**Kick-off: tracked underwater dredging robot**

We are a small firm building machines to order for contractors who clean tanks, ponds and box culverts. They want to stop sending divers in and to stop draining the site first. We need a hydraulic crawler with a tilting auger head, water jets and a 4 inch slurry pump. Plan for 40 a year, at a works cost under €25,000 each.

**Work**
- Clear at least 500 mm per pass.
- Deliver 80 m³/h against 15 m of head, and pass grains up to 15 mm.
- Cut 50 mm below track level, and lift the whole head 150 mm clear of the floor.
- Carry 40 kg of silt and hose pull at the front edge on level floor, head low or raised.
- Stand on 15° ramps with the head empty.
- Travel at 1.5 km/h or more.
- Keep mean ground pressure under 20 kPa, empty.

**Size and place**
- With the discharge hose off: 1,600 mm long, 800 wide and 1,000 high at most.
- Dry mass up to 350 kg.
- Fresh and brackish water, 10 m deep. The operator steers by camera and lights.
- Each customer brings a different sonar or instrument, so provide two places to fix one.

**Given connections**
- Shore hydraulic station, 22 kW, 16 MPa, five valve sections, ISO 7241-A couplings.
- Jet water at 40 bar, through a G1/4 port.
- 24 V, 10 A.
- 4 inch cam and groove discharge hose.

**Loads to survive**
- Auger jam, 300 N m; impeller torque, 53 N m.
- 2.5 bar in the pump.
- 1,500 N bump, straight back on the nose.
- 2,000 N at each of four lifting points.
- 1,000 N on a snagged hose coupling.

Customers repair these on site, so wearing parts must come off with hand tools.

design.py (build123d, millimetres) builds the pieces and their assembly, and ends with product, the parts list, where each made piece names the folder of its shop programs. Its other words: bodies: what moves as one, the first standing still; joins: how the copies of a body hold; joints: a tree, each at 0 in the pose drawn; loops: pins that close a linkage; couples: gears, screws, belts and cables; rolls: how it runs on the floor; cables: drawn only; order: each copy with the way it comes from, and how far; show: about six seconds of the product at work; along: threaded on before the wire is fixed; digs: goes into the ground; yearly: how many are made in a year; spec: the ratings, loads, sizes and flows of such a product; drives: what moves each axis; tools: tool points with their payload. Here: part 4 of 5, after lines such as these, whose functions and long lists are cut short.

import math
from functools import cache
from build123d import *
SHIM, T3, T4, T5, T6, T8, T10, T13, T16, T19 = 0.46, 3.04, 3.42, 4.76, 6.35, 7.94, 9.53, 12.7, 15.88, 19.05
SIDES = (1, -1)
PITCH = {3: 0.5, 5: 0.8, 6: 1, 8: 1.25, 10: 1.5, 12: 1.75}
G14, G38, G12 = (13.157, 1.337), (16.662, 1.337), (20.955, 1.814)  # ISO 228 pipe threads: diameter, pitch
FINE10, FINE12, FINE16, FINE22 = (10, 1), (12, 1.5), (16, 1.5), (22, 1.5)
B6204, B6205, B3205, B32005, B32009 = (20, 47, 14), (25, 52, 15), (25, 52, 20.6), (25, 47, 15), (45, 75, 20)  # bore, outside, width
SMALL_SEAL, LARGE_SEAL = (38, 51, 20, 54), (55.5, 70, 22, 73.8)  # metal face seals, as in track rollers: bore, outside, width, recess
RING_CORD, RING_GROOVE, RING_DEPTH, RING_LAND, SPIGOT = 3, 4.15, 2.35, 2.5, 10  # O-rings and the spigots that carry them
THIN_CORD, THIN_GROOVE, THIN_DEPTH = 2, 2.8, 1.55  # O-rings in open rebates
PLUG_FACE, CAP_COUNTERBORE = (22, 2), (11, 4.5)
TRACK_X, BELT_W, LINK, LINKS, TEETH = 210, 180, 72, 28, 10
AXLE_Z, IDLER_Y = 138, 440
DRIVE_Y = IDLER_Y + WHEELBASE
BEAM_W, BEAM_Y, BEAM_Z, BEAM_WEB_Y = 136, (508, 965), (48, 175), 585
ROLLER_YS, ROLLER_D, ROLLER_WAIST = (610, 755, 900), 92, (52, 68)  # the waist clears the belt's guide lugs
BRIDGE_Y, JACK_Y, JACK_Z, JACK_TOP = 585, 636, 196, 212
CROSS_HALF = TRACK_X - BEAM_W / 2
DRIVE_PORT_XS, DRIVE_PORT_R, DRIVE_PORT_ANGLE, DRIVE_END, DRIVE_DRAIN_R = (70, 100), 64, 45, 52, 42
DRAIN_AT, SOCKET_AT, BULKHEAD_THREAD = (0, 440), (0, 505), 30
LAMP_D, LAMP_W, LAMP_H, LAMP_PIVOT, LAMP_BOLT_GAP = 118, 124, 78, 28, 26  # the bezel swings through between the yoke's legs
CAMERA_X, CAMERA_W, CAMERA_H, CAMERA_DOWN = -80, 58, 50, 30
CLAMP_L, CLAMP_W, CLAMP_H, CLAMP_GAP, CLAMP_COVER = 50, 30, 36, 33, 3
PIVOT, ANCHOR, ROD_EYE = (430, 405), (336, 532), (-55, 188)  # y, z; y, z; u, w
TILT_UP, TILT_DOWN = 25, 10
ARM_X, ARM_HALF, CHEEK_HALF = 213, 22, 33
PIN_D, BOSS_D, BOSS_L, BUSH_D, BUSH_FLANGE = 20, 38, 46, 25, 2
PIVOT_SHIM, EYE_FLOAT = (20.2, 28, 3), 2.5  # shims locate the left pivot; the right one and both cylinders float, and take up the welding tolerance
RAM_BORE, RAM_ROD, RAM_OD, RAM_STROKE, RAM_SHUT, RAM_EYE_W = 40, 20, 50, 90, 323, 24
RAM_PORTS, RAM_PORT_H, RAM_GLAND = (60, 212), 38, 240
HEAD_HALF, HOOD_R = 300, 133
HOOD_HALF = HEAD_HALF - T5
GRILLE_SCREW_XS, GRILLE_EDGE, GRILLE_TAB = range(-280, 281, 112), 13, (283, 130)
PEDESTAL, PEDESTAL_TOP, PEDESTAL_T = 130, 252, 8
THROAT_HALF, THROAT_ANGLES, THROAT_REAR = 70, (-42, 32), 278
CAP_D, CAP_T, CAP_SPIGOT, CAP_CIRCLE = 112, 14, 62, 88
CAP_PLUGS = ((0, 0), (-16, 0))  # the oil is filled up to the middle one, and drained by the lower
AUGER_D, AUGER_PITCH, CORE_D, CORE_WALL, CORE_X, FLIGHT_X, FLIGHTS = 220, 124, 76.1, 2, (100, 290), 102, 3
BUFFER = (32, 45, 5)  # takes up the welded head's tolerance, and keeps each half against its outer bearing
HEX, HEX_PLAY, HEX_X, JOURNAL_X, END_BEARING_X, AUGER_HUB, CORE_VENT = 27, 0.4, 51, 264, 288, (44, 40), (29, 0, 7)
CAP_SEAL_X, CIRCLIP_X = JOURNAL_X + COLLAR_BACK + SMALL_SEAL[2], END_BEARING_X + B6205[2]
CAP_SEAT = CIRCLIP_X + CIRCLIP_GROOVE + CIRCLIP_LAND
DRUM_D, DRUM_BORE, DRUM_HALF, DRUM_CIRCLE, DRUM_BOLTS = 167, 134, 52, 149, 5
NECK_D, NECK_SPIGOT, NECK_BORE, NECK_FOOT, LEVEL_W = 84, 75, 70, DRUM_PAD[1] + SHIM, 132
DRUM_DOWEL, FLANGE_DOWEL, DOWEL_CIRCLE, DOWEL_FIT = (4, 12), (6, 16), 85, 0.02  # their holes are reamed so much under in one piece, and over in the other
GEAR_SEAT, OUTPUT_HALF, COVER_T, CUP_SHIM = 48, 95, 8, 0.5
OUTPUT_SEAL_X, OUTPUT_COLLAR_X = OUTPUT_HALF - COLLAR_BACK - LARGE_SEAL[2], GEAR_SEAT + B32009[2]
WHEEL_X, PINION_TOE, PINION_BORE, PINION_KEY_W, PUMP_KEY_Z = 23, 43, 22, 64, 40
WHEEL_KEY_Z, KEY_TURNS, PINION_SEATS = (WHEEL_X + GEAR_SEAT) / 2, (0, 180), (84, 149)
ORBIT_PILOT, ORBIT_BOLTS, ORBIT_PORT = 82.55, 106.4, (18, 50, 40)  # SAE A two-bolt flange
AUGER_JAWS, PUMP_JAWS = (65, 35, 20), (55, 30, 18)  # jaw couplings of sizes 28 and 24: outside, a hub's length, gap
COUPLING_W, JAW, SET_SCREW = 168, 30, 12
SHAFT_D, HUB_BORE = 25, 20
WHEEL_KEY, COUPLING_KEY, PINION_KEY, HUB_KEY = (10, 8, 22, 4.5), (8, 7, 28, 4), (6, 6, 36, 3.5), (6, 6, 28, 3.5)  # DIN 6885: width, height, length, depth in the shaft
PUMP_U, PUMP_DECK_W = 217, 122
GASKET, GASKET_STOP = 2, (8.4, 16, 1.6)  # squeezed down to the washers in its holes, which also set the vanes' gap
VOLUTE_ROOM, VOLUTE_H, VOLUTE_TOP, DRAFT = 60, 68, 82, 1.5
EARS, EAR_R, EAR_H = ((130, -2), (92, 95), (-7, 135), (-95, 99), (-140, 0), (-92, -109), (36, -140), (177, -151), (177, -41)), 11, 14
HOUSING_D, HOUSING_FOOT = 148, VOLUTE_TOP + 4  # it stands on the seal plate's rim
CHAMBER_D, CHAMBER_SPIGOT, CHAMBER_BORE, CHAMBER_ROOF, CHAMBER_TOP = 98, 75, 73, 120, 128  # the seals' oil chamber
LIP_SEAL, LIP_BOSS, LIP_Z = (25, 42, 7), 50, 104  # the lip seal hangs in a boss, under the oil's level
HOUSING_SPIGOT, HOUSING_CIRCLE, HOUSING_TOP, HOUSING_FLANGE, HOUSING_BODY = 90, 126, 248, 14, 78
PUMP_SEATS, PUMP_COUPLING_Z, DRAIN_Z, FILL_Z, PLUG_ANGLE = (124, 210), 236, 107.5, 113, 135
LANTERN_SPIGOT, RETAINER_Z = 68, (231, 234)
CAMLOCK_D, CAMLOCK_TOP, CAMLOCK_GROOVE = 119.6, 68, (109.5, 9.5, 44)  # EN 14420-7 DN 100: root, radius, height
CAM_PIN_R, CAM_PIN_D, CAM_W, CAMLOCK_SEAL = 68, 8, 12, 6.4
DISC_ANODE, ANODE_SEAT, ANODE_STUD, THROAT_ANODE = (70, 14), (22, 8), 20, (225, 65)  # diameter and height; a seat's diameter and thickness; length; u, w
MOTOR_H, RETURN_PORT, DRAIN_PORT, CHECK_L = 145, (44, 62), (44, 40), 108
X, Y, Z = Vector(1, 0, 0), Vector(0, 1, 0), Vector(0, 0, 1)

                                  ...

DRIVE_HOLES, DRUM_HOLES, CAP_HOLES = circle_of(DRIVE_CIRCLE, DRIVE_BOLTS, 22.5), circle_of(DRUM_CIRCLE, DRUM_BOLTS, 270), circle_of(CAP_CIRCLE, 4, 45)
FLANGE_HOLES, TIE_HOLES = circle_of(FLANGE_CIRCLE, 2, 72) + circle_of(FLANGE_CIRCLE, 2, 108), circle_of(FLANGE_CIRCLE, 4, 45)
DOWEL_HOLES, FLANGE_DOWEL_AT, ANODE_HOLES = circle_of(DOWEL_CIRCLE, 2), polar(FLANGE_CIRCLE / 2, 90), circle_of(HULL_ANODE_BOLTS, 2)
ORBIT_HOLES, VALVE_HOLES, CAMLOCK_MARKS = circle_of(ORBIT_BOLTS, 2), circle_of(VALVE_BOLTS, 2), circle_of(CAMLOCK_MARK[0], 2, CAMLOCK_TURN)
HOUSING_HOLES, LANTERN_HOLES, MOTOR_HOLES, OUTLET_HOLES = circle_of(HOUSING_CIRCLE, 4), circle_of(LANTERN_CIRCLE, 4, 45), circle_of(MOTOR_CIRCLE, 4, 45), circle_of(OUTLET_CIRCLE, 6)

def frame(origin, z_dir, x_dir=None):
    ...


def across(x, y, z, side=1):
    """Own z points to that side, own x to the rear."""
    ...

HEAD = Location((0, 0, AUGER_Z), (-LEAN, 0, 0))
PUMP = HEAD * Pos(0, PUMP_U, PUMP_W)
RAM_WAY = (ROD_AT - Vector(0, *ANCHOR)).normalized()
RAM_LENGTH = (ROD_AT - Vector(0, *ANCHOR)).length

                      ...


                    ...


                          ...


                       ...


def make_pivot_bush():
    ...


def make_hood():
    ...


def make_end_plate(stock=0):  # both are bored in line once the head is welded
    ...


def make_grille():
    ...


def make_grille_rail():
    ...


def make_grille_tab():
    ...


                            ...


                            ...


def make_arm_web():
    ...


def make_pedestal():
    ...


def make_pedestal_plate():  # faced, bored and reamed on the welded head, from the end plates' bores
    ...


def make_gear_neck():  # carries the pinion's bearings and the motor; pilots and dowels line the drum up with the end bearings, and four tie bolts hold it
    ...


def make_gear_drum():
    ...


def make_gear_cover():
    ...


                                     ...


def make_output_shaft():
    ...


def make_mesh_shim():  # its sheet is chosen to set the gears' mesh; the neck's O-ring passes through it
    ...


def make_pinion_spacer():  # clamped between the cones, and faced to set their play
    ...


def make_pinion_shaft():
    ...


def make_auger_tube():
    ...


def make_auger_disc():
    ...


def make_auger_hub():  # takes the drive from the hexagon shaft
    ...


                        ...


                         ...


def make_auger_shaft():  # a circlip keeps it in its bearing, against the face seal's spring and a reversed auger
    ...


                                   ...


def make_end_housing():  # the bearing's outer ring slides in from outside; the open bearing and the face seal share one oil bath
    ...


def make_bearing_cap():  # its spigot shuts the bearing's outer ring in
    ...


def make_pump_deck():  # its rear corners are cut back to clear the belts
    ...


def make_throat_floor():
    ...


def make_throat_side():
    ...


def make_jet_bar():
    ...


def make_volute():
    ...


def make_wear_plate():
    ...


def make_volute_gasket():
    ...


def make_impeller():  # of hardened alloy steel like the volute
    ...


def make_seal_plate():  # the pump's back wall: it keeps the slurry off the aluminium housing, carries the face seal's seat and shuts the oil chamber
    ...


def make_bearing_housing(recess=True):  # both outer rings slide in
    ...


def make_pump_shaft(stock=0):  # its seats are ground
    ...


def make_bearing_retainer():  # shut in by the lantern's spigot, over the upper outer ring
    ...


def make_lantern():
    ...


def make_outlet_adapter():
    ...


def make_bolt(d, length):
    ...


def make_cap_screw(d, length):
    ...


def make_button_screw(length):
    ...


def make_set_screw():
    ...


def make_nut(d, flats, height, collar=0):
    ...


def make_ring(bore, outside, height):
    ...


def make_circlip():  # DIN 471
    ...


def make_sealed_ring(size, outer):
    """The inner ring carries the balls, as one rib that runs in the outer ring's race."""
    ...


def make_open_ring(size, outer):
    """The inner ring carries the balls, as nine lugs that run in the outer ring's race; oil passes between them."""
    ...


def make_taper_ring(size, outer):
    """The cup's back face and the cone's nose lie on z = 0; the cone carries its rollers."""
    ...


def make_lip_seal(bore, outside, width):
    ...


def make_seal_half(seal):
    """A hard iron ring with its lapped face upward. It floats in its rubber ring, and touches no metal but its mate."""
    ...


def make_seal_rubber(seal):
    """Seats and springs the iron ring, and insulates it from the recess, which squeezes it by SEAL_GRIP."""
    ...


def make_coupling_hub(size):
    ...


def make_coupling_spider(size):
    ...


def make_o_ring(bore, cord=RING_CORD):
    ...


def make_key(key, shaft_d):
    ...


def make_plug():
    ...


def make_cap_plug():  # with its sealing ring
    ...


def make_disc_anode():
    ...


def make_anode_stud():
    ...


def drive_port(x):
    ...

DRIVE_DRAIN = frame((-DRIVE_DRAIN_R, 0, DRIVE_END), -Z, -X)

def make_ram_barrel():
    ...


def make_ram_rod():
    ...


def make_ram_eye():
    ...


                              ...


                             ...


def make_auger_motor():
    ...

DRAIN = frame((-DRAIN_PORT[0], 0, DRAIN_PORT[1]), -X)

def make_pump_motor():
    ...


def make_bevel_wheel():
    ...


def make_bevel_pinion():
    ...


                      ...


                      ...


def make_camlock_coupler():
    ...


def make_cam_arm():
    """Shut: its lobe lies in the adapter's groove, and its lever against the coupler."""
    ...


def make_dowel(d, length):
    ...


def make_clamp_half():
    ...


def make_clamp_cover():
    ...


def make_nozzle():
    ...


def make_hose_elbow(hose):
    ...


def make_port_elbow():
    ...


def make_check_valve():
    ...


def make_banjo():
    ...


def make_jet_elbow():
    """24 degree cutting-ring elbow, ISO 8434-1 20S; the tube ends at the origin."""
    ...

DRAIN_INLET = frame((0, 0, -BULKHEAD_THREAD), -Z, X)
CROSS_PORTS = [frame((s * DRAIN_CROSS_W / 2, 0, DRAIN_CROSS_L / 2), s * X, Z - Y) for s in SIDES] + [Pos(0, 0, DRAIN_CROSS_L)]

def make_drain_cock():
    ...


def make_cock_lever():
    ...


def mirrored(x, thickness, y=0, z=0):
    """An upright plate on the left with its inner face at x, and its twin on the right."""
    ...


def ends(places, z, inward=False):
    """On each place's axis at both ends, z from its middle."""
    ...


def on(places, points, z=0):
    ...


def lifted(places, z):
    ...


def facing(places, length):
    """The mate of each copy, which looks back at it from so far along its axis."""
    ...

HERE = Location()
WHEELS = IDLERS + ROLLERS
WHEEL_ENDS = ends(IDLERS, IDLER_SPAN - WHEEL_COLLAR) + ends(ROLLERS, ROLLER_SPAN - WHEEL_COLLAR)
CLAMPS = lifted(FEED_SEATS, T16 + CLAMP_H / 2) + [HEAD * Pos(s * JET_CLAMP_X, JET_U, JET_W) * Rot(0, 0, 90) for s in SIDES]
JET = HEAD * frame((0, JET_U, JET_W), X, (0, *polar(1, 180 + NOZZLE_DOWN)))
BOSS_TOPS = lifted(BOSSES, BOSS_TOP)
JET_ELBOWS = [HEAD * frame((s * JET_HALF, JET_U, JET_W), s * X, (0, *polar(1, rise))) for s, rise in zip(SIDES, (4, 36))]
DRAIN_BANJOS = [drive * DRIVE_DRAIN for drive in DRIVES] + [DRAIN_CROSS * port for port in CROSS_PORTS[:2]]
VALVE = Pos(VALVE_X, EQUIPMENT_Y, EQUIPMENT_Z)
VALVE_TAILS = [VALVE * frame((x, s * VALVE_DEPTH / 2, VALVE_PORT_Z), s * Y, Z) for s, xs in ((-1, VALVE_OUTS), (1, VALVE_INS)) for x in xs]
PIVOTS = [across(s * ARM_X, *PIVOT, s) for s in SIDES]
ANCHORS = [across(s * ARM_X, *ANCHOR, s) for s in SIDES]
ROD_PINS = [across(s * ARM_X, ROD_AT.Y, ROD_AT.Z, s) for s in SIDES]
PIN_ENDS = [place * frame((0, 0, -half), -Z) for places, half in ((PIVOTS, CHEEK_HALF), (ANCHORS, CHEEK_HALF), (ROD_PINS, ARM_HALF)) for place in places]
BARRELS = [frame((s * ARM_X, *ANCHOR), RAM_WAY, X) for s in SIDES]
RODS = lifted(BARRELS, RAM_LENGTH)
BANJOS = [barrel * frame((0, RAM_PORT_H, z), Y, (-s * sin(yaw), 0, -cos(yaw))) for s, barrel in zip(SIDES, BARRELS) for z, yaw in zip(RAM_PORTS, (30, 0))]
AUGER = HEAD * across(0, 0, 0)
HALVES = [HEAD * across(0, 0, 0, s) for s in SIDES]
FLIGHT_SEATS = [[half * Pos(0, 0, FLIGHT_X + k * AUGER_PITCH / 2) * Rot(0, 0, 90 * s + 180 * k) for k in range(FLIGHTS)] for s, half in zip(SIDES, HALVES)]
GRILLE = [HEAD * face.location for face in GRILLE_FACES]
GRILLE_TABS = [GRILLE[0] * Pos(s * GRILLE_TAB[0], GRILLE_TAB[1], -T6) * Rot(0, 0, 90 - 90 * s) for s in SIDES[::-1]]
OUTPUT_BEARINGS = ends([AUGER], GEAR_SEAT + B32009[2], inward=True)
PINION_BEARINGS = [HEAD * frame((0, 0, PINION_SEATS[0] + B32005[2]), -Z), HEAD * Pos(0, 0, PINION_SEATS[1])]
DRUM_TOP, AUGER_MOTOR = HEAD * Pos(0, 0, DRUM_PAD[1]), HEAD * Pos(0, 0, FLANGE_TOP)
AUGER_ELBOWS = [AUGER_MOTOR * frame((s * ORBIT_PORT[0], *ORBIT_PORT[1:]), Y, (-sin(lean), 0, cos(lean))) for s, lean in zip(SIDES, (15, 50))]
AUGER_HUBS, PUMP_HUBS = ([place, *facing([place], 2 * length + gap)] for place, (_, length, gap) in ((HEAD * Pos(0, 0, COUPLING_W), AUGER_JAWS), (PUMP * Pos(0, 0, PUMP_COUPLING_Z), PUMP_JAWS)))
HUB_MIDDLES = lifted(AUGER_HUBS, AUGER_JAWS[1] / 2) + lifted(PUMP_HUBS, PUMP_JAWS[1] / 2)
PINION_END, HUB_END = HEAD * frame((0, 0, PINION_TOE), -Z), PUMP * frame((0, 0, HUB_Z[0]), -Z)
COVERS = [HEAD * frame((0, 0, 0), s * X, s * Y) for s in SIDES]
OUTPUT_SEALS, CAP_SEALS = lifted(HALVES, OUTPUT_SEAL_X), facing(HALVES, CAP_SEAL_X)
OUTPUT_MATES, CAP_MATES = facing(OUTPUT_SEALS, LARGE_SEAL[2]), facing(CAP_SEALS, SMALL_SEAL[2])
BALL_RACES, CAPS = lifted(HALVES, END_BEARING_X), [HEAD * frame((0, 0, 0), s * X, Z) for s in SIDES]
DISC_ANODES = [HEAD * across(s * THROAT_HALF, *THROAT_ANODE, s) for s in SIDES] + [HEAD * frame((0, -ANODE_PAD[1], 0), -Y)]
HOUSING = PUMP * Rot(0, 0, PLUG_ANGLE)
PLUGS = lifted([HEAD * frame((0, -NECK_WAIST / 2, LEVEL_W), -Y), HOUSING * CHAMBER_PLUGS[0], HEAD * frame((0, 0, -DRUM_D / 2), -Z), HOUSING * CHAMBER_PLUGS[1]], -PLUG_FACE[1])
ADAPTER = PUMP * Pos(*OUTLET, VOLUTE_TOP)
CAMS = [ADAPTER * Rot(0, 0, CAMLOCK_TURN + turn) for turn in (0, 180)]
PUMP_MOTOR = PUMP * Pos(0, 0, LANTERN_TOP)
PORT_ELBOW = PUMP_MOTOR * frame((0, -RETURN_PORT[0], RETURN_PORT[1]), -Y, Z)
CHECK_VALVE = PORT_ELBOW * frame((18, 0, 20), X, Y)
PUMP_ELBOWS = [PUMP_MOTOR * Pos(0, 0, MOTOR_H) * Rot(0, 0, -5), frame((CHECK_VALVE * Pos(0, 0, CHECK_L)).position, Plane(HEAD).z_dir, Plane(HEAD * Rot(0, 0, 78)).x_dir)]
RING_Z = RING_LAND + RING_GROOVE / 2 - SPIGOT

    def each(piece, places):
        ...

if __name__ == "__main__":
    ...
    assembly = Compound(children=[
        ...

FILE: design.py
        BOSS_TOPS[4] * make_drain_cock(),  # Drain cock-1
        BOSS_TOPS[4] * make_cock_lever(),  # Cock lever-1
        *each(make_clamp_half(), ends(CLAMPS, 0)),  # Pipe clamp
        *each(make_clamp_cover(), lifted(CLAMPS, CLAMP_H / 2)),  # Clamp cover
        *each(make_cap_screw(6, 50), on(CLAMPS, circle_of(CLAMP_GAP, 2), CLAMP_H / 2 + CLAMP_COVER)),  # Clamp screw

        *each(make_pivot_pin(), PIVOTS + ANCHORS),  # Pivot pin
        *each(make_rod_pin(), ROD_PINS),  # Rod pin
        *each(make_ring(10.5, 28, 4), PIN_ENDS),  # Pin washer
        *each(make_bolt(10, 16), lifted(PIN_ENDS, 4)),  # Pin bolt
        *each(make_anchor_spacer(), ends(ANCHORS, 0)),  # Anchor spacer
        *each(make_pivot_bush(), ends(PIVOTS, BOSS_L / 2)),  # Pivot bush
        *each(make_ring(*PIVOT_SHIM), ends(PIVOTS[:1], CHEEK_HALF - T5, inward=True)),  # Pivot shim

        *each(make_ram_barrel(), BARRELS),  # Cylinder barrel
        *each(make_ram_rod(), RODS),  # Cylinder rod
        *each(make_ram_eye(), RODS),  # Cylinder eye
        *each(make_banjo(), BANJOS + DRAIN_BANJOS),  # Banjo

        HEAD * make_hood(),  # Hood-1
        *each(make_end_plate(), [HEAD * place for place in mirrored(HOOD_HALF, T5)]),  # End plate
        HEAD * make_grille(),  # Grille-1
        *each(make_grille_rail(), lifted(GRILLE, -T6)),  # Grille rail
        *each(make_grille_tab(), GRILLE_TABS),  # Grille tab
        *each(make_button_screw(10), on(GRILLE[:1], [(s * GRILLE_TAB[0], GRILLE_TAB[1]) for s in SIDES], T4) + on(GRILLE, [(x, GRILLE_EDGE) for x in GRILLE_SCREW_XS], T4)),  # Grille screw
        *each(make_inner_arm_plate(), [HEAD * place for place in mirrored(ARM_X - ARM_HALF, T5)]),  # Inner arm plate
        *each(make_outer_arm_plate(), [HEAD * place for place in mirrored(ARM_X + ARM_HALF - T5, T5)]),  # Outer arm plate
        *each(make_arm_web(), [HEAD * Pos(s * ARM_X, 80, 176) * Rot(29, 0, 0) for s in SIDES]),  # Arm web
        *each(make_pivot_boss(), PIVOTS),  # Pivot boss
        HEAD * make_pedestal(),  # Pedestal-1
        HEAD * Pos(0, 0, PEDESTAL_TOP - PEDESTAL_T) * make_pedestal_plate(),  # Pedestal plate-1
        HEAD * Pos(0, PUMP_U, PUMP_DECK_W) * make_pump_deck(),  # Pump deck-1
        HEAD * make_throat_floor(),  # Throat floor-1
        *each(make_throat_side(), [HEAD * place for place in mirrored(THROAT_HALF - T3, T3)]),  # Throat side
        JET * make_jet_bar(),  # Jet bar-1
        *each(make_nozzle(), BOSS_TOPS[:3]),  # Nozzle
        *each(make_jet_elbow(), JET_ELBOWS),  # Jet elbow

        AUGER * make_gear_drum(),  # Gear drum-1
        AUGER * make_output_shaft(),  # Output shaft-1
        AUGER * make_bevel_wheel(),  # Bevel wheel-1
        *each(make_key(WHEEL_KEY, B32009[0]), [AUGER * Pos(0, 0, WHEEL_KEY_Z) * Rot(0, 0, turn) for turn in KEY_TURNS]),  # Wheel key
        *each(make_taper_ring(B32009, False), OUTPUT_BEARINGS),  # Output bearing cone
        *each(make_taper_ring(B32009, True), OUTPUT_BEARINGS),  # Output bearing cup
        *each(make_ring(60, 74.8, CUP_SHIM), lifted(HALVES, GEAR_SEAT + B32009[2])),  # Cup shim
        *each(make_gear_cover(), COVERS),  # Gear cover
        *each(make_o_ring(DRUM_BORE - 2 * RING_CORD), lifted(HALVES, DRUM_HALF + RING_Z)),  # Cover ring
        *each(make_seal_half(LARGE_SEAL), OUTPUT_SEALS),  # Output seal
        *each(make_seal_half(LARGE_SEAL), OUTPUT_MATES),  # Output seal mate
        *each(make_seal_rubber(LARGE_SEAL), OUTPUT_SEALS + OUTPUT_MATES),  # Output seal rubber
        *each(make_output_collar(), lifted(HALVES, OUTPUT_COLLAR_X)),  # Output collar
        *each(make_cap_screw(6, 20), on(COVERS, DRUM_HOLES, DRUM_HALF + COVER_T)),  # Cover screw
        *each(make_plug(), PLUGS),  # Oil plug
        HEAD * make_gear_neck(),  # Gear neck-1
        HEAD * Pos(0, 0, NECK_FOOT + RING_Z) * make_o_ring(NECK_SPIGOT - 2 * RING_CORD),  # Neck ring-1
        DRUM_TOP * make_mesh_shim(),  # Mesh shim-1
        *each(make_dowel(*DRUM_DOWEL), on([DRUM_TOP], DOWEL_HOLES, -DRUM_DOWEL[1] / 2)),  # Drum dowel
        *each(make_cap_screw(8, 190), on([AUGER_MOTOR], TIE_HOLES)),  # Tie bolt
        *each(make_cap_screw(8, 30), on([AUGER_MOTOR], FLANGE_HOLES)),  # Flange screw
        HEAD * Pos(*FLANGE_DOWEL_AT, PEDESTAL_TOP - PEDESTAL_T) * make_dowel(*FLANGE_DOWEL),  # Flange dowel-1
        *each(make_disc_anode(), DISC_ANODES),  # Disc anode
        *each(make_anode_stud(), DISC_ANODES[:2]),  # Anode stud
        *each(make_nut(8, 13, 6.8, 2.4), lifted(DISC_ANODES[:2], ANODE_SEAT[1])),  # Anode nut
        DISC_ANODES[2] * Pos(0, 0, ANODE_SEAT[1]) * make_cap_screw(8, 20),  # Drum anode screw-1
        PUMP_MOTOR * Pos(0, 0, -THIN_DEPTH / 2) * make_o_ring(80, THIN_CORD),  # Face ring-1
        AUGER_MOTOR * Pos(0, 0, -THIN_DEPTH / 2) * make_o_ring(82, THIN_CORD),  # Pilot ring-1
        HEAD * make_pinion_spacer(),  # Pinion spacer-1
        HEAD * make_pinion_shaft(),  # Pinion shaft-1
        HEAD * make_bevel_pinion(),  # Bevel pinion-1
        *each(make_taper_ring(B32005, False), PINION_BEARINGS),  # Pinion bearing cone
        *each(make_taper_ring(B32005, True), PINION_BEARINGS),  # Pinion bearing cup
        *each(make_key(PINION_KEY, PINION_BORE), [HEAD * Pos(0, 0, PINION_KEY_W) * Rot(0, 0, turn) for turn in KEY_TURNS]),  # Pinion key
        PINION_END * make_ring(10.5, 28, 4),  # Pinion washer-1
        PINION_END * Pos(0, 0, 4) * make_bolt(10, 20),  # Pinion bolt-1
        PUMP * Pos(0, 0, PUMP_KEY_Z) * make_key(HUB_KEY, HUB_BORE),  # Impeller key-1
        HUB_END * make_ring(8.4, 23, 4),  # Hub washer-1
        HUB_END * Pos(0, 0, 4) * make_bolt(8, 20),  # Hub bolt-1
        *each(make_coupling_hub(AUGER_JAWS), AUGER_HUBS),  # Auger coupling hub
        AUGER_HUBS[0] * make_coupling_spider(AUGER_JAWS),  # Auger coupling spider-1
        *each(make_coupling_hub(PUMP_JAWS), PUMP_HUBS),  # Pump coupling hub
        PUMP_HUBS[0] * make_coupling_spider(PUMP_JAWS),  # Pump coupling spider-1
        *each(make_key(COUPLING_KEY, SHAFT_D), HUB_MIDDLES[::2]),  # Coupling key
        *each(make_set_screw(), [hub * frame((-SHAFT_D / 2 - SET_SCREW, 0, 0), -X) for hub in HUB_MIDDLES]),  # Coupling screw
        AUGER_MOTOR * make_auger_motor(),  # Auger motor-1
        AUGER_MOTOR * make_auger_motor_shaft(),  # Auger motor shaft-1
        *each(make_bolt(12, 30), on([AUGER_MOTOR], ORBIT_HOLES, 13)),  # Auger motor bolt
        *each(make_hose_elbow(22), AUGER_ELBOWS + PUMP_ELBOWS),  # Hose elbow
        *each(make_auger_tube(), lifted(HALVES, CORE_X[0])),  # Auger tube
        *each(make_auger_hub(), lifted(HALVES, CORE_X[0])),  # Auger hub
        *each(make_auger_disc(), lifted(HALVES, JOURNAL_X - T8)),  # Auger disc
        *each(make_ring(*BUFFER), lifted(HALVES, CORE_X[0] - BUFFER[2])),  # Auger buffer
        *each(make_left_flight(), FLIGHT_SEATS[0]),  # Left flight
        *each(make_right_flight(), FLIGHT_SEATS[1]),  # Right flight
        *each(make_auger_shaft(), [half * Rot(0, 0, 30) for half in HALVES]),  # Auger shaft
        *each(make_seal_sleeve(), facing(HALVES, END_BEARING_X)),  # Seal sleeve
        *each(make_open_ring(B6205, False), BALL_RACES),  # Ball bearing inner
        *each(make_open_ring(B6205, True), BALL_RACES),  # Ball bearing outer
        *each(make_circlip(), lifted(HALVES, CIRCLIP_X)),  # Auger circlip
        *each(make_seal_half(SMALL_SEAL), CAP_SEALS),  # Cap seal
        *each(make_seal_half(SMALL_SEAL), CAP_MATES),  # Cap seal mate
        *each(make_seal_rubber(SMALL_SEAL), CAP_SEALS + CAP_MATES),  # Cap seal rubber
        *each(make_end_housing(), HALVES),  # End housing
        *each(make_o_ring(B6205[1], THIN_CORD), lifted(HALVES, CAP_SEAT - THIN_DEPTH / 2)),  # Cap ring
        *each(make_bearing_cap(), CAPS),  # Bearing cap
        *each(make_cap_plug(), on(CAPS, CAP_PLUGS, HEAD_HALF + CAP_T)),  # Cap plug
        *each(make_cap_screw(6, 16), on(HALVES, CAP_HOLES, HEAD_HALF + CAP_T - CAP_COUNTERBORE[1])),  # Bearing cap screw

        PUMP * Pos(0, 0, -GASKET_STOP[2] - T6) * make_wear_plate(),  # Wear plate-1
        PUMP * Pos(0, 0, -(GASKET + GASKET_STOP[2]) / 2) * make_volute_gasket(),  # Volute gasket-1
        *each(make_ring(*GASKET_STOP), on([PUMP], EARS, -GASKET_STOP[2])),  # Gasket stop
        PUMP * make_volute(),  # Volute-1
        *each(make_cap_screw(8, 30), on([PUMP], EARS, EAR_H)),  # Volute screw
        PUMP * make_impeller(),  # Impeller-1
        PUMP * make_pump_shaft(),  # Pump shaft-1
        PUMP * Pos(0, 0, PUMP_SEATS[0]) * make_sealed_ring(B3205, False),  # Thrust bearing inner-1
        PUMP * Pos(0, 0, PUMP_SEATS[0]) * make_sealed_ring(B3205, True),  # Thrust bearing outer-1
        PUMP * Pos(0, 0, PUMP_SEATS[1]) * make_sealed_ring(B6205, False),  # Top bearing inner-1
        PUMP * Pos(0, 0, PUMP_SEATS[1]) * make_sealed_ring(B6205, True),  # Top bearing outer-1
        HOUSING * make_bearing_housing(),  # Bearing housing-1
        PUMP * make_seal_plate(),  # Seal plate-1
        PUMP * Pos(0, 0, HOUSING_FOOT - RING_Z) * make_o_ring(CHAMBER_SPIGOT - 2 * RING_CORD),  # Chamber ring-1
        PUMP * Pos(0, 0, VOLUTE_TOP + RING_Z) * make_o_ring(84),  # Housing ring-1
        *each(make_cap_screw(8, 25), on([PUMP], HOUSING_HOLES, VOLUTE_TOP + HOUSING_FLANGE)),  # Housing screw
        PUMP * make_seal_seat(),  # Face seal seat-1
        PUMP * make_seal_head(),  # Face seal head-1
        PUMP * Pos(0, 0, LIP_Z) * make_lip_seal(*LIP_SEAL),  # Pump oil seal-1
        PUMP * make_bearing_retainer(),  # Bearing retainer-1
        PUMP * make_lantern(),  # Lantern-1
        PUMP * Pos(0, 0, HOUSING_TOP - THIN_DEPTH / 2) * make_o_ring(LANTERN_SPIGOT, THIN_CORD),  # Lantern ring-1
        *each(make_cap_screw(6, 20), on([PUMP], LANTERN_HOLES, HOUSING_TOP + 10)),  # Lantern screw
        PUMP_MOTOR * make_pump_motor(),  # Pump motor-1
        PUMP_MOTOR * make_pump_motor_shaft(),  # Pump motor shaft-1
        *each(make_cap_screw(8, 25), on([PUMP_MOTOR], MOTOR_HOLES, 12)),  # Pump motor screw
        PORT_ELBOW * make_port_elbow(),  # Port elbow-1
        CHECK_VALVE * make_check_valve(),  # Check valve-1
        ADAPTER * make_outlet_adapter(),  # Outlet adapter-1
        *each(make_cap_screw(6, 16), on([ADAPTER], OUTLET_HOLES, 8)),  # Adapter screw
        CAMS[0] * make_camlock_coupler(),  # Camlock coupler-1
        ADAPTER * Pos(0, 0, CAMLOCK_TOP - 0.8) * make_ring(102, 124, CAMLOCK_SEAL),  # Camlock gasket-1
        *each(make_cam_arm(), CAMS),  # Cam arm
        *each(make_dowel(CAM_PIN_D, CAM_W + 14), [cam * frame((CAM_PIN_R, -CAM_W / 2 - 7, CAMLOCK_GROOVE[2]), Y) for cam in CAMS]),  # Cam pin
    ])


# ---------------------------------------------------------------- the product

def one(name, *numbers):
    return [f"{name}-{n}" for n in numbers or (1,)]


def run(name, count, first=1):
    return one(name, *range(first, first + count))


def way(place, direction=Z):
    return [round(v, 5) for v in (place * Pos(Vector(direction))).position - place.position]


def spot(place, point=(0, 0, 0)):
    return [round(v, 3) for v in (place * Pos(point)).position]


def made(name, material="stainless steel 304", finish="stainless steel", **more):
    return {name: {"folder": name.lower().replace(" ", "_"), "material": material, "finish": finish, **more}}


def bought(names, what, finish="stainless steel", **more):
    return {name: {"bought": what, "finish": finish, **more} for name in names.split(", ")}


def thread(size, place, length, male=False):
    """A thread that runs from a place's origin against its z."""
    d, pitch = size if isinstance(size, tuple) else (size, PITCH[size])
    return {"male": male, "d": d, "pitch": pitch, "from": spot(place), "to": spot(place, (0, 0, -length))}


BLUE, YELLOW = "#2585dc paint", "#e0c010 paint"
STAINLESS = ("Track beam, Cross tube, Saddle, Drive plate, Guard bracket, Belt skid, Fork plate, Inner fork plate, Fork bridge, Idler hub, Idler disc, Idler axle, Roller, Roller axle, Wheel collar, Left guard, Right guard, "
             "Hull tub, Hull front, Hull rear, Deck frame, Fender, Fender end, Inner cheek, Outer cheek, Lamp shelf, Rear shelf, Lifting lug, Lug gusset, Lug knee, Ballast plate, Floor bar, Equipment bar, Clamp base, Coupler plate, Coupler gusset, Lamp bracket, Mast foot, Mast, Camera arm, "
             "Arm end, Rail arm, Arm strip, Camera bracket, Feed pipe, Pipe boss, Hood, End plate, Grille, Grille rail, Grille tab, Inner arm plate, Outer arm plate, Arm web, Pivot boss, Pedestal, Pedestal plate, Pump deck, Throat floor, Throat side, "
             "Jet bar, Output collar, Mesh shim, Auger tube, Auger hub, Auger disc, Left flight, Right flight, Seal sleeve, End housing, Bearing cap")
# All screws are stainless A2-70. Those without a lock nut are set with medium threadlocker, which also keeps them from galling, and seals their threads.
FASTENERS = {"ISO4017 M12x80": "Jack bolt", "ISO4032 M12": "Jack nut, Eye nut", "ISO4017 M12x25": "Fork bolt", "ISO7089 M12": "Fork washer, Eye washer", "ISO7089 M8": "Gasket stop", "ISO7040 M12": "Hull nut", "ISO4017 M10x20": "Axle bolt, Pinion bolt",
             "ISO4762 M10x25": "Drive screw, Sprocket screw", "ISO4017 M8x16": "Guard bolt", "ISO4017 M12x35": "Hull bolt", "ISO4017 M12x120": "Ballast bolt", "ISO4035 M16x1.5": "Socket nut", "ISO4762 M6x50": "Clamp screw", "ISO4762 M6x55": "Valve screw",
             "ISO4762 M3x12": "Board screw", "ISO4762 M5x16": "Lid screw", "ISO4762 M6x12": "Pot screw, Bracket screw, Camera screw", "ISO4017 M6x12": "Lamp bolt, Camera bolt", "ISO4017 M8x20": "Hub bolt", "ISO7040 M6": "Strip nut",
             "ISO4017 M10x16": "Pin bolt", "ISO7380 M6x10": "Grille screw", "ISO4762 M6x16": "Mast bolt, Strip screw, Adapter screw, Bearing cap screw", "ISO4762 M8x25": "Housing screw, Pump motor screw", "ISO4026 M6x12": "Coupling screw",
             "ISO4017 M12x30": "Auger motor bolt", "ISO4762 M8x190": "Tie bolt", "ISO4762 M8x30": "Flange screw, Volute screw", "ISO4762 M6x20": "Cover screw, Lantern screw", "ISO2338 8x26": "Cam pin",
             "ISO2338 4x12": "Drum dowel", "ISO2338 6x16": "Flange dowel", "ISO4762 M8x16": "Hull anode screw", "ISO4762 M8x20": "Drum anode screw", "ISO7040 M8": "Anode nut"}
TRAVEL_DRIVE = "hydraulic travel motor with planetary gearbox 25:1, face seal and counterbalance valve, G1/4 case drain, 16 MPa, nickel-plated"
CYLINDER = "hydraulic cylinder 40/20 x 90, double-acting, bronze-bushed eyes, 16 MPa"
ORBIT_MOTOR, PISTON_MOTOR = "orbital hydraulic motor 80 cm3, SAE A flange, 16 MPa", "axial piston hydraulic motor 23 cm3, 16 MPa, nickel-plated, stainless shaft"
LAMP, COCK = "underwater LED lamp 24 V 7 W IP68", "mini ball valve G1/4, 6.3 MPa, stainless"
FACE_SEAL = "metal face seal {} x {} x {}, chromium iron with NBR rings, 0.3 MPa"
RUBBER = dict(finish="black rubber", material="rubber NBR")

pieces = {}
for entry in (
    *[made(name) for name in STAINLESS.split(", ")],
    made("Jack block", threads=[thread(12, Pos(0, JACK_Z - BEAM_Z[1], T16), T16)]),
    made("Sprocket", "wear steel 450 HB", "black paint"),
    made("Wear plate", "wear steel 450 HB", YELLOW),
    made("Volute", "alloy steel 42CrMo4", YELLOW),
    made("Impeller", "alloy steel 42CrMo4", "dark grey paint"),
    made("Bearing housing", "aluminium 6061-T6", YELLOW),
    made("Gear drum", "aluminium A356", "grey paint"),
    made("Volute gasket", "rubber NBR", "black rubber"),
    *[made(name, "aluminium 6061-T6", "aluminium") for name in ("Junction pot", "Junction lid", "Gear neck", "Gear cover", "Bearing retainer", "Lantern", "Outlet adapter")],
    *[made(name, "alloy steel 42CrMo4", "blackened steel") for name in ("Pinion shaft", "Pinion spacer")],
    *[made(name, "stainless steel 420") for name in ("Pivot pin", "Rod pin", "Output shaft", "Auger shaft", "Pump shaft", "Seal plate")],  # bar bought quenched and tempered
    *[made(name, "phosphor bronze", "bronze") for name in ("Pivot bush", "Anchor spacer", "Fork shim")],
    made("Junction board", "FR4", "green"),
    *[bought(names, size) for size, names in FASTENERS.items()],
    bought("Pin washer, Pinion washer", "thick washer DIN 6340 M10, stainless", material="stainless steel 304"),
    bought("Hub washer", "thick washer DIN 6340 M8, stainless", material="stainless steel 304"),
    bought("Weld nut", "hexagon weld nut DIN 929 M8, stainless", material="stainless steel 304", threads=[thread(8, Pos(0, 0, 6.5), 6.5)]),
    bought("Fork nut", "hexagon weld nut DIN 929 M12, stainless", material="stainless steel 304", threads=[thread(12, Pos(0, 0, 10), 10)]),
    bought("Pivot shim", "shim rings DIN 988 20 x 28, stainless, in a pack of 3 mm", material="stainless steel 304"),
    bought("Axle shim", "shim washers 10.5 x 50, stainless, in a pack of 1 mm", material="stainless steel 304"),
    bought("Cup shim", "shim ring DIN 988 60 x 75 x 0.5", "steel"),  # chosen to set the bearings' play and the backlash
    bought("Auger buffer", "self-adhesive closed-cell foam washer 32 x 45 x 5", "black rubber", material="foam"),
    bought("Auger circlip", "circlip DIN 471 25 x 1.2, stainless", material="stainless spring steel 301", flexible=True),
    bought("Board spacer", "nylon spacer 3.2 x 6 x 5", "white plastic", material="PA6"),
    bought("Wheel key", "parallel key DIN 6885 10 x 8 x 22, C45K", "steel"),
    bought("Coupling key", "parallel key DIN 6885 8 x 7 x 28, C45K", "steel"),
    bought("Pinion key", "parallel key DIN 6885 6 x 6 x 36, C45K", "steel"),
    bought("Impeller key", "parallel key DIN 6885 6 x 6 x 28, stainless"),
    bought("Wheel bearing inner, Wheel bearing outer", "BEARING 6204", "steel"),
    bought("Ball bearing inner, Ball bearing outer", "open stainless ball bearing S6205"),
    bought("Top bearing inner, Top bearing outer", "sealed stainless ball bearing S6205-2RS"),
    bought("Thrust bearing inner, Thrust bearing outer", "sealed double-row angular contact ball bearing 3205 A-2RS", "steel"),
    bought("Output bearing cone, Output bearing cup", "tapered roller bearing 32009", "steel"),
    bought("Pinion bearing cone, Pinion bearing cup", "tapered roller bearing 32005", "steel"),
    *[entry for name, seal, iron, rubber in (("Wheel seal", SMALL_SEAL, 35, 5), ("Cap seal", SMALL_SEAL, 35, 5), ("Output seal", LARGE_SEAL, 70, 10)) for entry in (
        bought(f"{name}, {name} mate", FACE_SEAL.format(*seal), "steel", grams=iron), bought(f"{name} rubber", FACE_SEAL.format(*seal), grams=rubber, **RUBBER))],
    bought("Pump oil seal", "rotary shaft seal DIN 3760 25x42x7 FKM", "black rubber", material="rubber FKM"),
    *[entry for name, size, torque, (d, length, _) in (("Auger", 28, 160, AUGER_JAWS), ("Pump", 24, 60, PUMP_JAWS)) for entry in (
        bought(f"{name} coupling hub", f"jaw coupling hub, size {size}, bored and keywayed for a 25 shaft", "aluminium", material="aluminium 6061-T6", threads=[thread(6, frame((-d / 2, 0, length / 2), -X), (d - SHAFT_D) / 2)]),
        bought(f"{name} coupling spider", f"jaw coupling spider, size {size}, 98 Shore A, {torque} N m", "#c0281e plastic", material="TPU"))],
    *[bought(name, f"ORING {bore}x3", **RUBBER) for name, bore in (("Spigot ring", 94), ("Cover ring", 128), ("Neck ring, Chamber ring", 69), ("Housing ring", 84))],
    *[bought(name, f"ORING {bore}x2", **RUBBER) for name, bore in (("Cap ring", 52), ("Lantern ring", 68), ("Face ring", 80), ("Pilot ring", 82))],
    bought("Face seal seat, Face seal head", "rubber-bellows face seal 25 x 40, silicon carbide, stainless"),
    bought("Grommet", "rubber sleeve grommet 6.5 x 12.5 for 19 mm plate", **RUBBER),
    bought("Foot grommet", "rubber grommet 6.5 x 12.5 for 8 mm plate", **RUBBER),
    bought("Mast grommet", "rubber grommet 6.5 x 12.5 for 5 mm sheet", **RUBBER),
    *[bought(name, f"rubber edge trim for 3 mm sheet, {length} long", **RUBBER) for name, length in (("Front trim", 735), ("Floor trim", 665))],
    bought("Gland", "GLAND M12"),
    bought("Oil plug", "screw plug ISO 9974 M12x1.5 with captive NBR seal, stainless", threads=[thread(FINE12, HERE, 10, True)]),
    bought("Cap plug", "screw plug DIN 908 M10x1 with sealing ring, stainless", threads=[thread(FINE10, HERE, 6.5, True)]),
    bought("Eye bolt", "lifting eye bolt DIN 580 M12, stainless A4, for 340 kg", material="stainless steel 316", threads=[thread(12, HERE, 20.5, True)]),
    bought("Hull anode", "bolt-on zinc hull anode 200 x 65 x 30, ASTM B418", "zinc", material="zinc"),
    bought("Disc anode", "zinc disc anode 70 x 14, ASTM B418", "zinc", material="zinc"),
    bought("Anode stud", "weld stud ISO 13918 M8x20, stainless", material="stainless steel 304", threads=[thread(8, Pos(0, 0, ANODE_STUD), ANODE_STUD - 2, True)]),
    bought("Bevel wheel", "bevel gear module 4, 32 teeth, case-hardened, bored and keywayed to order", "steel"),
    bought("Bevel pinion", "bevel gear module 4, 16 teeth, case-hardened, bored and keywayed to order", "steel"),
    bought("Track belt", "rubber track belt 180x72x28", "black rubber", material="rubber NR", grams=15000),
    bought("Travel drive case", TRAVEL_DRIVE, "nickel", grams=8000, threads=[thread(10, frame((*p, CROSS_HALF), -Z), 16) for p in DRIVE_HOLES] + [thread(G38, drive_port(x), 14) for x in DRIVE_PORT_XS] + [thread(G14, DRIVE_DRAIN, 13)]),
    bought("Travel drive hub", TRAVEL_DRIVE, "nickel", grams=6000, threads=[thread(10, Pos(*p, TRACK_X - T13 / 2), 16) for p in DRIVE_HOLES]),
    bought("Cylinder barrel", CYLINDER, BLUE, grams=2100, threads=[thread(G14, frame((0, RAM_PORT_H, z), Y), 13) for z in RAM_PORTS]),
    bought("Cylinder rod", CYLINDER, "chrome", grams=800),
    bought("Cylinder eye", CYLINDER, BLUE, grams=400),
    bought("Auger motor", ORBIT_MOTOR, BLUE, grams=6000, threads=[thread(G12, frame((s * ORBIT_PORT[0], *ORBIT_PORT[1:]), Y), 16) for s in SIDES]),
    bought("Auger motor shaft", ORBIT_MOTOR, "steel", grams=360),
    bought("Pump motor", PISTON_MOTOR, "nickel", grams=6000, threads=[thread(G12, frame((0, -RETURN_PORT[0], RETURN_PORT[1]), -Y), 16), thread(G12, Pos(0, 0, MOTOR_H), 16), thread(G14, DRAIN, 13)]),
    bought("Pump motor shaft", PISTON_MOTOR, "steel", grams=330),
    bought("Tilt valve", "double pilot-operated check valve G1/4 with twin outlets, 25 MPa, stainless", grams=1200, threads=[thread(G14, VALVE.inverse() * tail, 13) for tail in VALVE_TAILS]),
    bought("Check valve", "in-line check valve G1/2, 35 MPa, black stainless", "blackened steel", grams=450, threads=[thread(G12, frame((0, 0, 0), -Z), 15), thread(G12, Pos(0, 0, CHECK_L), 15)]),
    bought("Port elbow", "male elbow adapter G1/2, stainless", threads=[thread(G12, HERE, 12, True), thread(G12, frame((18, 0, 20), -X), 12, True)]),
    bought("Hose elbow", "swept hose elbow G1/2 with ferrule, stainless", grams=220, threads=[thread(G12, HERE, 12, True)]),
    bought("Drive hose tail", "hose tail G3/8 with ferrule, stainless", threads=[thread(G38, HERE, 9, True)]),
    bought("Small hose tail", "hose tail G1/4 with ferrule, stainless", threads=[thread(G14, HERE, 9, True)]),
    bought("Banjo", "banjo hose fitting G1/4 with bolt", "brass", grams=120, threads=[thread(G14, HERE, 10, True)]),
    *[bought(name, f"bulkhead quick coupler plug ISO 7241-A {size} with ferrule for {size} inch hose, stainless", grams=grams, threads=[thread(FINE22, frame((0, 0, 0), -Z), BULKHEAD_THREAD, True)])
      for name, size, grams in (("Oil coupler", "1/2", 220), ("Travel coupler", "3/8", 180), ("Tilt coupler", "1/4", 140))],
    bought("Drain coupler", "bulkhead quick coupler socket 3/8, straight through, with G1/4 port and dust plug, stainless", grams=220, threads=[thread(FINE22, HERE, BULKHEAD_THREAD, True), thread(G14, DRAIN_INLET, 13)]),
    bought("Drain cross", "adjustable cross fitting G1/4, one male and three female ports, stainless", threads=[thread(G14, HERE, 10, True), *[thread(G14, port, 13) for port in CROSS_PORTS]]),
    bought("Coupler nut", "bulkhead lock nut DIN 80705 M22x1.5, stainless", threads=[thread(FINE22, Pos(0, 0, 7), 7)]),
    bought("Water plug", "quick coupler plug G1/4, stainless", threads=[thread(G14, HERE, 9, True)]),
    bought("Drain cock", COCK, threads=[thread(G14, HERE, 9, True)]),
    bought("Cock lever", COCK, "#c0281e plastic", material="PA6"),
    bought("Jet elbow", "cutting-ring elbow 20S with hose ferrule, stainless", grams=300),
    bought("Pipe tail", "cutting-ring fitting 20S with hose ferrule, stainless"),
    bought("Nozzle", "flat jet nozzle G1/4, stainless", threads=[thread(G14, HERE, 9, True)]),
    bought("Pipe clamp", "pipe clamp half DIN 3015-1, 20 mm", "#2f7f6a plastic", material="PP"),
    bought("Clamp cover", "cover plate DIN 3015-1, stainless"),
    bought("Camlock coupler", "cam and groove coupler type C, 4 inch, with hose shank", "aluminium", material="aluminium A356", grams=950),
    bought("Camlock gasket", "cam and groove gasket, 4 inch, NBR", **RUBBER),
    bought("Cam arm", "cam arm for 4 inch cam and groove coupler, stainless"),
    bought("Wet socket", "wet-mate power and video inlet socket, 4 pins, M16, 24 V 10 A, with moulded lead", threads=[thread(FINE16, HERE, BULKHEAD_THREAD, True)]),
    bought("Camera", "underwater wide-angle camera 5 MP 12 V 4 W IP68", grams=500, threads=[thread(6, across(s * CAMERA_W / 2, 0, 0, s), 11) for s in SIDES]),
    bought("Lamp housing", LAMP, grams=700, threads=[thread(6, across(s * LAMP_W / 2, 0, 0, s), 11) for s in SIDES]),
    bought("Lamp reflector", LAMP, "#151c30 plastic", material="PC"),
    bought("Lamp lens", LAMP, "white plastic", material="PC"),
):
    pieces |= entry

SIDE_NAMES = ("left", "right")
WHEEL_NAMES = [f"{side} idler" for side in SIDE_NAMES] + [f"{side} roller {k + 1}" for side in SIDE_NAMES for k in range(len(ROLLER_YS))]
WHEEL_CORES = one("Idler hub", 1, 2) + run("Roller", 6)
WHEEL_AXLES = one("Idler axle", 1, 2) + run("Roller axle", 6)

bodies = {
    "frame": [],
    **{f"{side} sprocket": one("Travel drive hub", n) + one("Sprocket", n) + run("Sprocket screw", 8, 8 * n - 7) for n, side in enumerate(SIDE_NAMES, 1)},
    **{name: [WHEEL_CORES[k], *one("Idler disc", k + 1) * (k < 2), *run("Wheel bearing outer", 2, 2 * k + 1), *run("Wheel seal", 2, 2 * k + 1), *run("Wheel seal rubber", 2, 2 * k + 1)] for k, name in enumerate(WHEEL_NAMES)},

    "head": [copy for name, count in (
        ("Hood", 1), ("End plate", 2), ("Grille", 1), ("Grille rail", 2), ("Grille tab", 2), ("Grille screw", 14), ("Inner arm plate", 2), ("Outer arm plate", 2), ("Arm web", 2), ("Pivot boss", 2), ("Pivot bush", 4), ("Rod pin", 2), ("Pedestal", 1), ("Pedestal plate", 1),
        ("Gear neck", 1), ("Gear drum", 1), ("Pump deck", 1), ("Throat floor", 1), ("Throat side", 2), ("Jet bar", 1), ("Pipe boss", 3), ("Nozzle", 3), ("Jet elbow", 2), ("Output bearing cup", 2), ("Cup shim", 2), ("Gear cover", 2), ("Cover ring", 2),
        ("Output seal", 2), ("Output seal rubber", 2), ("Cover screw", 2 * DRUM_BOLTS), ("Oil plug", 4), ("Neck ring", 1), ("Mesh shim", 1), ("Tie bolt", 4), ("Drum dowel", 2), ("Flange dowel", 1), ("Face ring", 1), ("Pilot ring", 1), ("Flange screw", 4), ("Pinion bearing cup", 2), ("Auger motor", 1), ("Auger motor bolt", 2),
        ("Hose elbow", 4), ("Ball bearing outer", 2), ("Cap plug", 4), ("Cap seal", 2), ("Cap seal rubber", 2), ("End housing", 2), ("Cap ring", 2), ("Bearing cap", 2), ("Bearing cap screw", 8), ("Wear plate", 1), ("Volute gasket", 1), ("Gasket stop", len(EARS)), ("Volute", 1), ("Volute screw", len(EARS)),
        ("Bearing housing", 1), ("Thrust bearing outer", 1), ("Housing ring", 1), ("Housing screw", 4), ("Face seal seat", 1), ("Pump oil seal", 1), ("Bearing retainer", 1), ("Lantern", 1), ("Lantern ring", 1), ("Lantern screw", 4), ("Pump motor", 1), ("Pump motor screw", 4), ("Port elbow", 1),
        ("Check valve", 1), ("Outlet adapter", 1), ("Adapter screw", 6), ("Camlock coupler", 1), ("Camlock gasket", 1), ("Cam arm", 2), ("Cam pin", 2),
        ("Seal plate", 1), ("Chamber ring", 1), ("Top bearing outer", 1), ("Disc anode", 3), ("Anode stud", 2), ("Anode nut", 2), ("Drum anode screw", 1),
    ) for copy in run(name, count)] + run("Pin washer", 2, 5) + run("Pin bolt", 2, 5) + run("Pipe clamp", 4, 5) + run("Clamp cover", 2, 3) + run("Clamp screw", 4, 5) + one("Spigot ring", 2) + one("Small hose tail", 7),
    "auger": [copy for name, count in (("Output shaft", 1), ("Bevel wheel", 1), ("Wheel key", 2), ("Output bearing cone", 2), ("Output collar", 2), ("Output seal mate", 2), ("Auger tube", 2), ("Auger hub", 2), ("Auger disc", 2), ("Auger buffer", 2),
                                       ("Left flight", FLIGHTS), ("Right flight", FLIGHTS), ("Auger shaft", 2), ("Seal sleeve", 2), ("Cap seal mate", 2), ("Ball bearing inner", 2), ("Auger circlip", 2)) for copy in run(name, count)]
             + run("Output seal rubber", 2, 3) + run("Cap seal rubber", 2, 3),
    "pinion": [f"{name}-1" for name in ("Pinion shaft", "Pinion spacer", "Bevel pinion", "Pinion washer", "Pinion bolt", "Auger coupling spider", "Coupling key", "Auger motor shaft")]
              + [copy for name in ("Pinion key", "Pinion bearing cone", "Auger coupling hub", "Coupling screw") for copy in run(name, 2)],
    "impeller": [f"{name}-1" for name in ("Pump shaft", "Impeller", "Impeller key", "Hub washer", "Hub bolt", "Face seal head", "Thrust bearing inner", "Pump coupling spider", "Pump motor shaft")]
                + ["Top bearing inner-1", "Coupling key-2", *run("Pump coupling hub", 2), *run("Coupling screw", 2, 3)],
    **{f"{side} barrel": one("Cylinder barrel", n) + run("Banjo", 2, 2 * n - 1) for n, side in enumerate(SIDE_NAMES, 1)},
    **{f"{side} rod": one("Cylinder rod", n) + one("Cylinder eye", n) for n, side in enumerate(SIDE_NAMES, 1)},
}


def joined(how, *pairs):
    return [[a, b, how] for a, others in pairs for b in others]


# Welds are TIG; each weldment is pickled and passivated as one. The butt welds between flights aren't listed
joins = joined("weld",
    ("Saddle-1", run("Cross tube", 2)), ("Hull tub-1", ["Hull front-1", "Hull rear-1", "Deck frame-1", "Equipment bar-1", *run("Floor bar", 2), *run("Fender", 2), *run("Inner cheek", 2), *run("Lifting lug", 4), *run("Lug knee", 4)]),
    ("Deck frame-1", ["Coupler plate-1", "Hull front-1", "Hull rear-1"]), ("Hull rear-1", run("Rear shelf", 2)), ("Mast-1", ["Mast foot-1", "Camera arm-1"]), ("Camera arm-1", ["Arm end-1"]), ("Feed pipe-1", [*run("Pipe boss", 2, 4), "Rail arm-1"]), ("Jet bar-1", run("Pipe boss", 3)),
    ("Hood-1", [*run("End plate", 2), *run("Inner arm plate", 2), *run("Outer arm plate", 2), *run("Throat side", 2), "Pedestal-1", "Pump deck-1", "Throat floor-1"]), ("Pedestal plate-1", ["Pedestal-1"]),
    *[(f"Auger tube-{n}", [f"Auger hub-{n}", f"Auger disc-{n}", *run(f"{side.title()} flight", FLIGHTS)]) for n, side in enumerate(SIDE_NAMES, 1)],
    ("Cross tube-2", run("Drive plate", 2)), *[(copy, ["Coupler plate-1", "Deck frame-1", "Hull tub-1"]) for copy in run("Coupler gusset", 2)],
    *[(f"{name}-{n}", run(pair, 2, 2 * n - 1)) for name, pair in (("Lifting lug", "Lug gusset"), ("Guard bracket", "Weld nut")) for n in range(1, 5)],
    *[pair for n in (1, 2) for pair in (
        (f"Track beam-{n}", [*run("Cross tube", 2), f"Drive plate-{n}", f"Jack block-{n}", *run("Guard bracket", 2, 2 * n - 1), *run("Fork nut", 4, 4 * n - 3)]), (f"Belt skid-{n}", one("Track beam", n) + one("Jack block", n)),
        (f"Fork bridge-{n}", one("Fork plate", n) + one("Inner fork plate", n)), (f"Idler hub-{n}", one("Idler disc", n)),
        (f"Fender-{n}", [*one("Fender end", n, n + 2), f"Clamp base-{n}", *run("Lug gusset", 4, 4 * n - 3), *run("Lug knee", 2, 2 * n - 1)]), (f"Fender end-{n}", one("Outer cheek", n)), (f"Lamp shelf-{n}", one("Inner cheek", n) + one("Outer cheek", n)),
        (f"End plate-{n}", [*run("Grille rail", 2), f"Grille tab-{n}"]), *[(f"{name}-{n}", one("Inner arm plate", n) + one("Outer arm plate", n)) for name in ("Arm web", "Pivot boss")],
        ("Pump deck-1", [f"Inner arm plate-{n}", f"Throat side-{n}"]), (f"Throat side-{n}", ["Throat floor-1", f"Anode stud-{n}"]))],
) + joined("press",  # the O-rings listed are stretched into their grooves, and the face seals grip by their rubber
    *[(WHEEL_CORES[k], run("Wheel bearing outer", 2, 2 * k + 1) + run("Wheel seal rubber", 2, 2 * k + 1)) for k in range(len(WHEELS))],
    *[(WHEEL_AXLES[k], run("Wheel bearing inner", 2, 2 * k + 1) + run("Wheel collar", 2, 2 * k + 1)) for k in range(len(WHEELS))],
    *[(f"Wheel collar-{n}", one("Wheel seal rubber", n + len(WHEEL_ENDS))) for n in range(1, len(WHEEL_ENDS) + 1)],
    *[pair for n in (1, 2) for pair in (
        (f"Pivot boss-{n}", run("Pivot bush", 2, 2 * n - 1)), (f"Gear cover-{n}", [f"Output bearing cup-{n}", f"Output seal rubber-{n}", f"Cover ring-{n}"]), (f"Output collar-{n}", one("Output seal rubber", n + 2)),
        (f"End housing-{n}", one("Cap seal rubber", n)), (f"Seal sleeve-{n}", one("Cap seal rubber", n + 2)), (f"Auger shaft-{n}", one("Seal sleeve", n) + one("Ball bearing inner", n)))],
    ("Output shaft-1", run("Output bearing cone", 2) + run("Output collar", 2)), ("Pinion shaft-1", run("Pinion bearing cone", 2)), ("Gear neck-1", run("Pinion bearing cup", 2) + ["Neck ring-1"]),
    ("Pump shaft-1", ["Thrust bearing inner-1", "Top bearing inner-1", "Face seal head-1"]), ("Bearing housing-1", ["Pump oil seal-1"]), ("Seal plate-1", ["Face seal seat-1", "Housing ring-1", "Chamber ring-1"]),
    ("Gear drum-1", run("Drum dowel", 2)), ("Pedestal plate-1", ["Flange dowel-1"]),
    ("Junction lid-1", ["Spigot ring-1"]), ("Outlet adapter-1", ["Spigot ring-2"]), ("Camlock coupler-1", run("Cam pin", 2)), ("Drain cock-1", ["Cock lever-1"]),
) + joined("crimp", ("Feed pipe-1", run("Pipe tail", 2)), ("Jet bar-1", run("Jet elbow", 2))  # cutting rings, drawn tight by their nuts
) + joined("glue", ("Auger hub-1", ["Auger buffer-1"]), ("Auger hub-2", ["Auger buffer-2"])
) + joined("clamp", ("Feed pipe-1", run("Pipe clamp", 4)), ("Jet bar-1", run("Pipe clamp", 4, 5))
) + joined("snap", ("Hull rear-1", run("Grommet", 2)), ("Hull tub-1", ["Floor trim-1"]), ("Hull front-1", ["Front trim-1"]), ("Mast foot-1", ["Foot grommet-1"]), ("Camera arm-1", ["Mast grommet-1"]), ("Inner cheek-2", ["Mast grommet-2"]),
    *[(f"Auger shaft-{n}", one("Auger circlip", n)) for n in (1, 2)])


def hinge(name, parent, place, axis=(1, 0, 0), moves=None, **more):
    return {"name": name, "type": "hinge", "on": parent, "moves": moves or name, "at": spot(place), "axis": list(axis), **more}


W, U = way(HEAD), way(HEAD, Y)
joints = [
    *[hinge(f"{side} track", "frame", Pos(s * TRACK_X, DRIVE_Y, AXLE_Z), moves=f"{side} sprocket") for s, side in zip(SIDES, SIDE_NAMES)],
    *[hinge(name, "frame", place) for name, place in zip(WHEEL_NAMES, WHEELS)],
    hinge("tilt", "frame", Pos(0, *PIVOT), (-1, 0, 0), "head", range=[-TILT_DOWN, TILT_UP]),
    hinge("auger", "head", HEAD), hinge("pinion", "head", AUGER_MOTOR, W), hinge("impeller", "head", PUMP, W),
    *[hinge(f"{side} barrel", "frame", place) for side, place in zip(SIDE_NAMES, ANCHORS)],
    *[{"name": f"{side} rod", "type": "slide", "on": f"{side} barrel", "moves": f"{side} rod", "at": spot(place), "axis": list(RAM_WAY), "range": [RAM_SHUT - RAM_LENGTH, RAM_SHUT + RAM_STROKE - RAM_LENGTH]} for side, place in zip(SIDE_NAMES, RODS)],
]


def put(copies, direction=None, travel=60, **more):
    return {"put": copies, **({"from": list(direction), "travel": travel} if direction else {}), **more}


def led(copies, *moves):
    """Put in by several straight moves, given from the place outward as (direction, distance)."""
    return {"put": copies, "path": [list(Vector(direction) * distance) for direction, distance in moves]}


def group(name, *steps):
    return {"group": name, "steps": list(steps)}


def back(direction):
    return [-v for v in direction]


def sided(name, travel, count=1, first=1, inward=False):
    """The left copies from the left, then the right ones from the right."""
    return [put(run(name, count, first + count * k), (-s if inward else s) * X, travel) for k, s in enumerate(SIDES)]


def bearing(name, n, rings=("inner", "outer")):
    return [f"{name} {ring}-{n}" for ring in rings]


def face_seal(name, n, count=2):  # each half is set in its own recess before they meet; here they go in as a pair
    return one(name, n) + one(f"{name} mate", n) + one(f"{name} rubber", n, n + count)


def motor_steps(name, n):
    """The motor takes its half of the coupling in with it."""
    return [put([f"{name} coupling spider-1"], W, 110),
            group(f"{name} drive", put([f"{name} motor-1", f"{name} motor shaft-1"]), put([f"{name} coupling hub-2"], back(W)), put(one("Coupling screw", 2 * n), -X, 30)), put([f"@{name} drive"], W, 90)]


def wheel_steps(k):
    core = [group(f"idler {k + 1}", put([WHEEL_CORES[k]]), put(one("Idler disc", k + 1), X, 90))] * (k < 2)
    return core + [group(WHEEL_NAMES[k], put([f"@idler {k + 1}"] if core else [WHEEL_CORES[k]]), put(bearing("Wheel bearing", 2 * k + 1), X), put([WHEEL_AXLES[k]], -X, 140), put(bearing("Wheel bearing", 2 * k + 2), -X),
                         *[put(copies, s * X, 30) for n, s in enumerate(SIDES, 2 * k + 1) for copies in (face_seal("Wheel seal", n, len(WHEEL_ENDS)), one("Wheel collar", n))])]


def clamp_steps(n):
    return [put(copies, way(CLAMPS[n - 1]), 70) for copies in (one("Pipe clamp", 2 * n - 1), one("Clamp cover", n), run("Clamp screw", 2, 2 * n - 1))]


TAPER = ("cone", "cup")  # the pinion's cups are pressed into the neck before their cones come; here they go in as pairs
order = [
    group("track frame", put(["Track beam-1"]), put(run("Cross tube", 2), -X), put(["Track beam-2"], -X), put(run("Drive plate", 2), Y, 120), put(["Saddle-1"], Z), *sided("Guard bracket", 60, 2), *sided("Weld nut", 12, 4, inward=True),
          *[put(one("Fork nut", *range(k, 9, 2)), -s * X, 22) for k, s in enumerate(SIDES, 1)], put(run("Jack block", 2), Z), put(run("Belt skid", 2), Z)),
    put(["@track frame"]),
    *[step for k in range(len(WHEELS)) for step in wheel_steps(k)],
    *[put([f"@{name}"], -Z, 90) for name in WHEEL_NAMES[2:]], put(run("Axle shim", 12, 5), -Z, 70),
    *[put(one("Axle bolt", *range(5 + k, 17, 2)), s * X, 30) for k, s in enumerate(SIDES)],
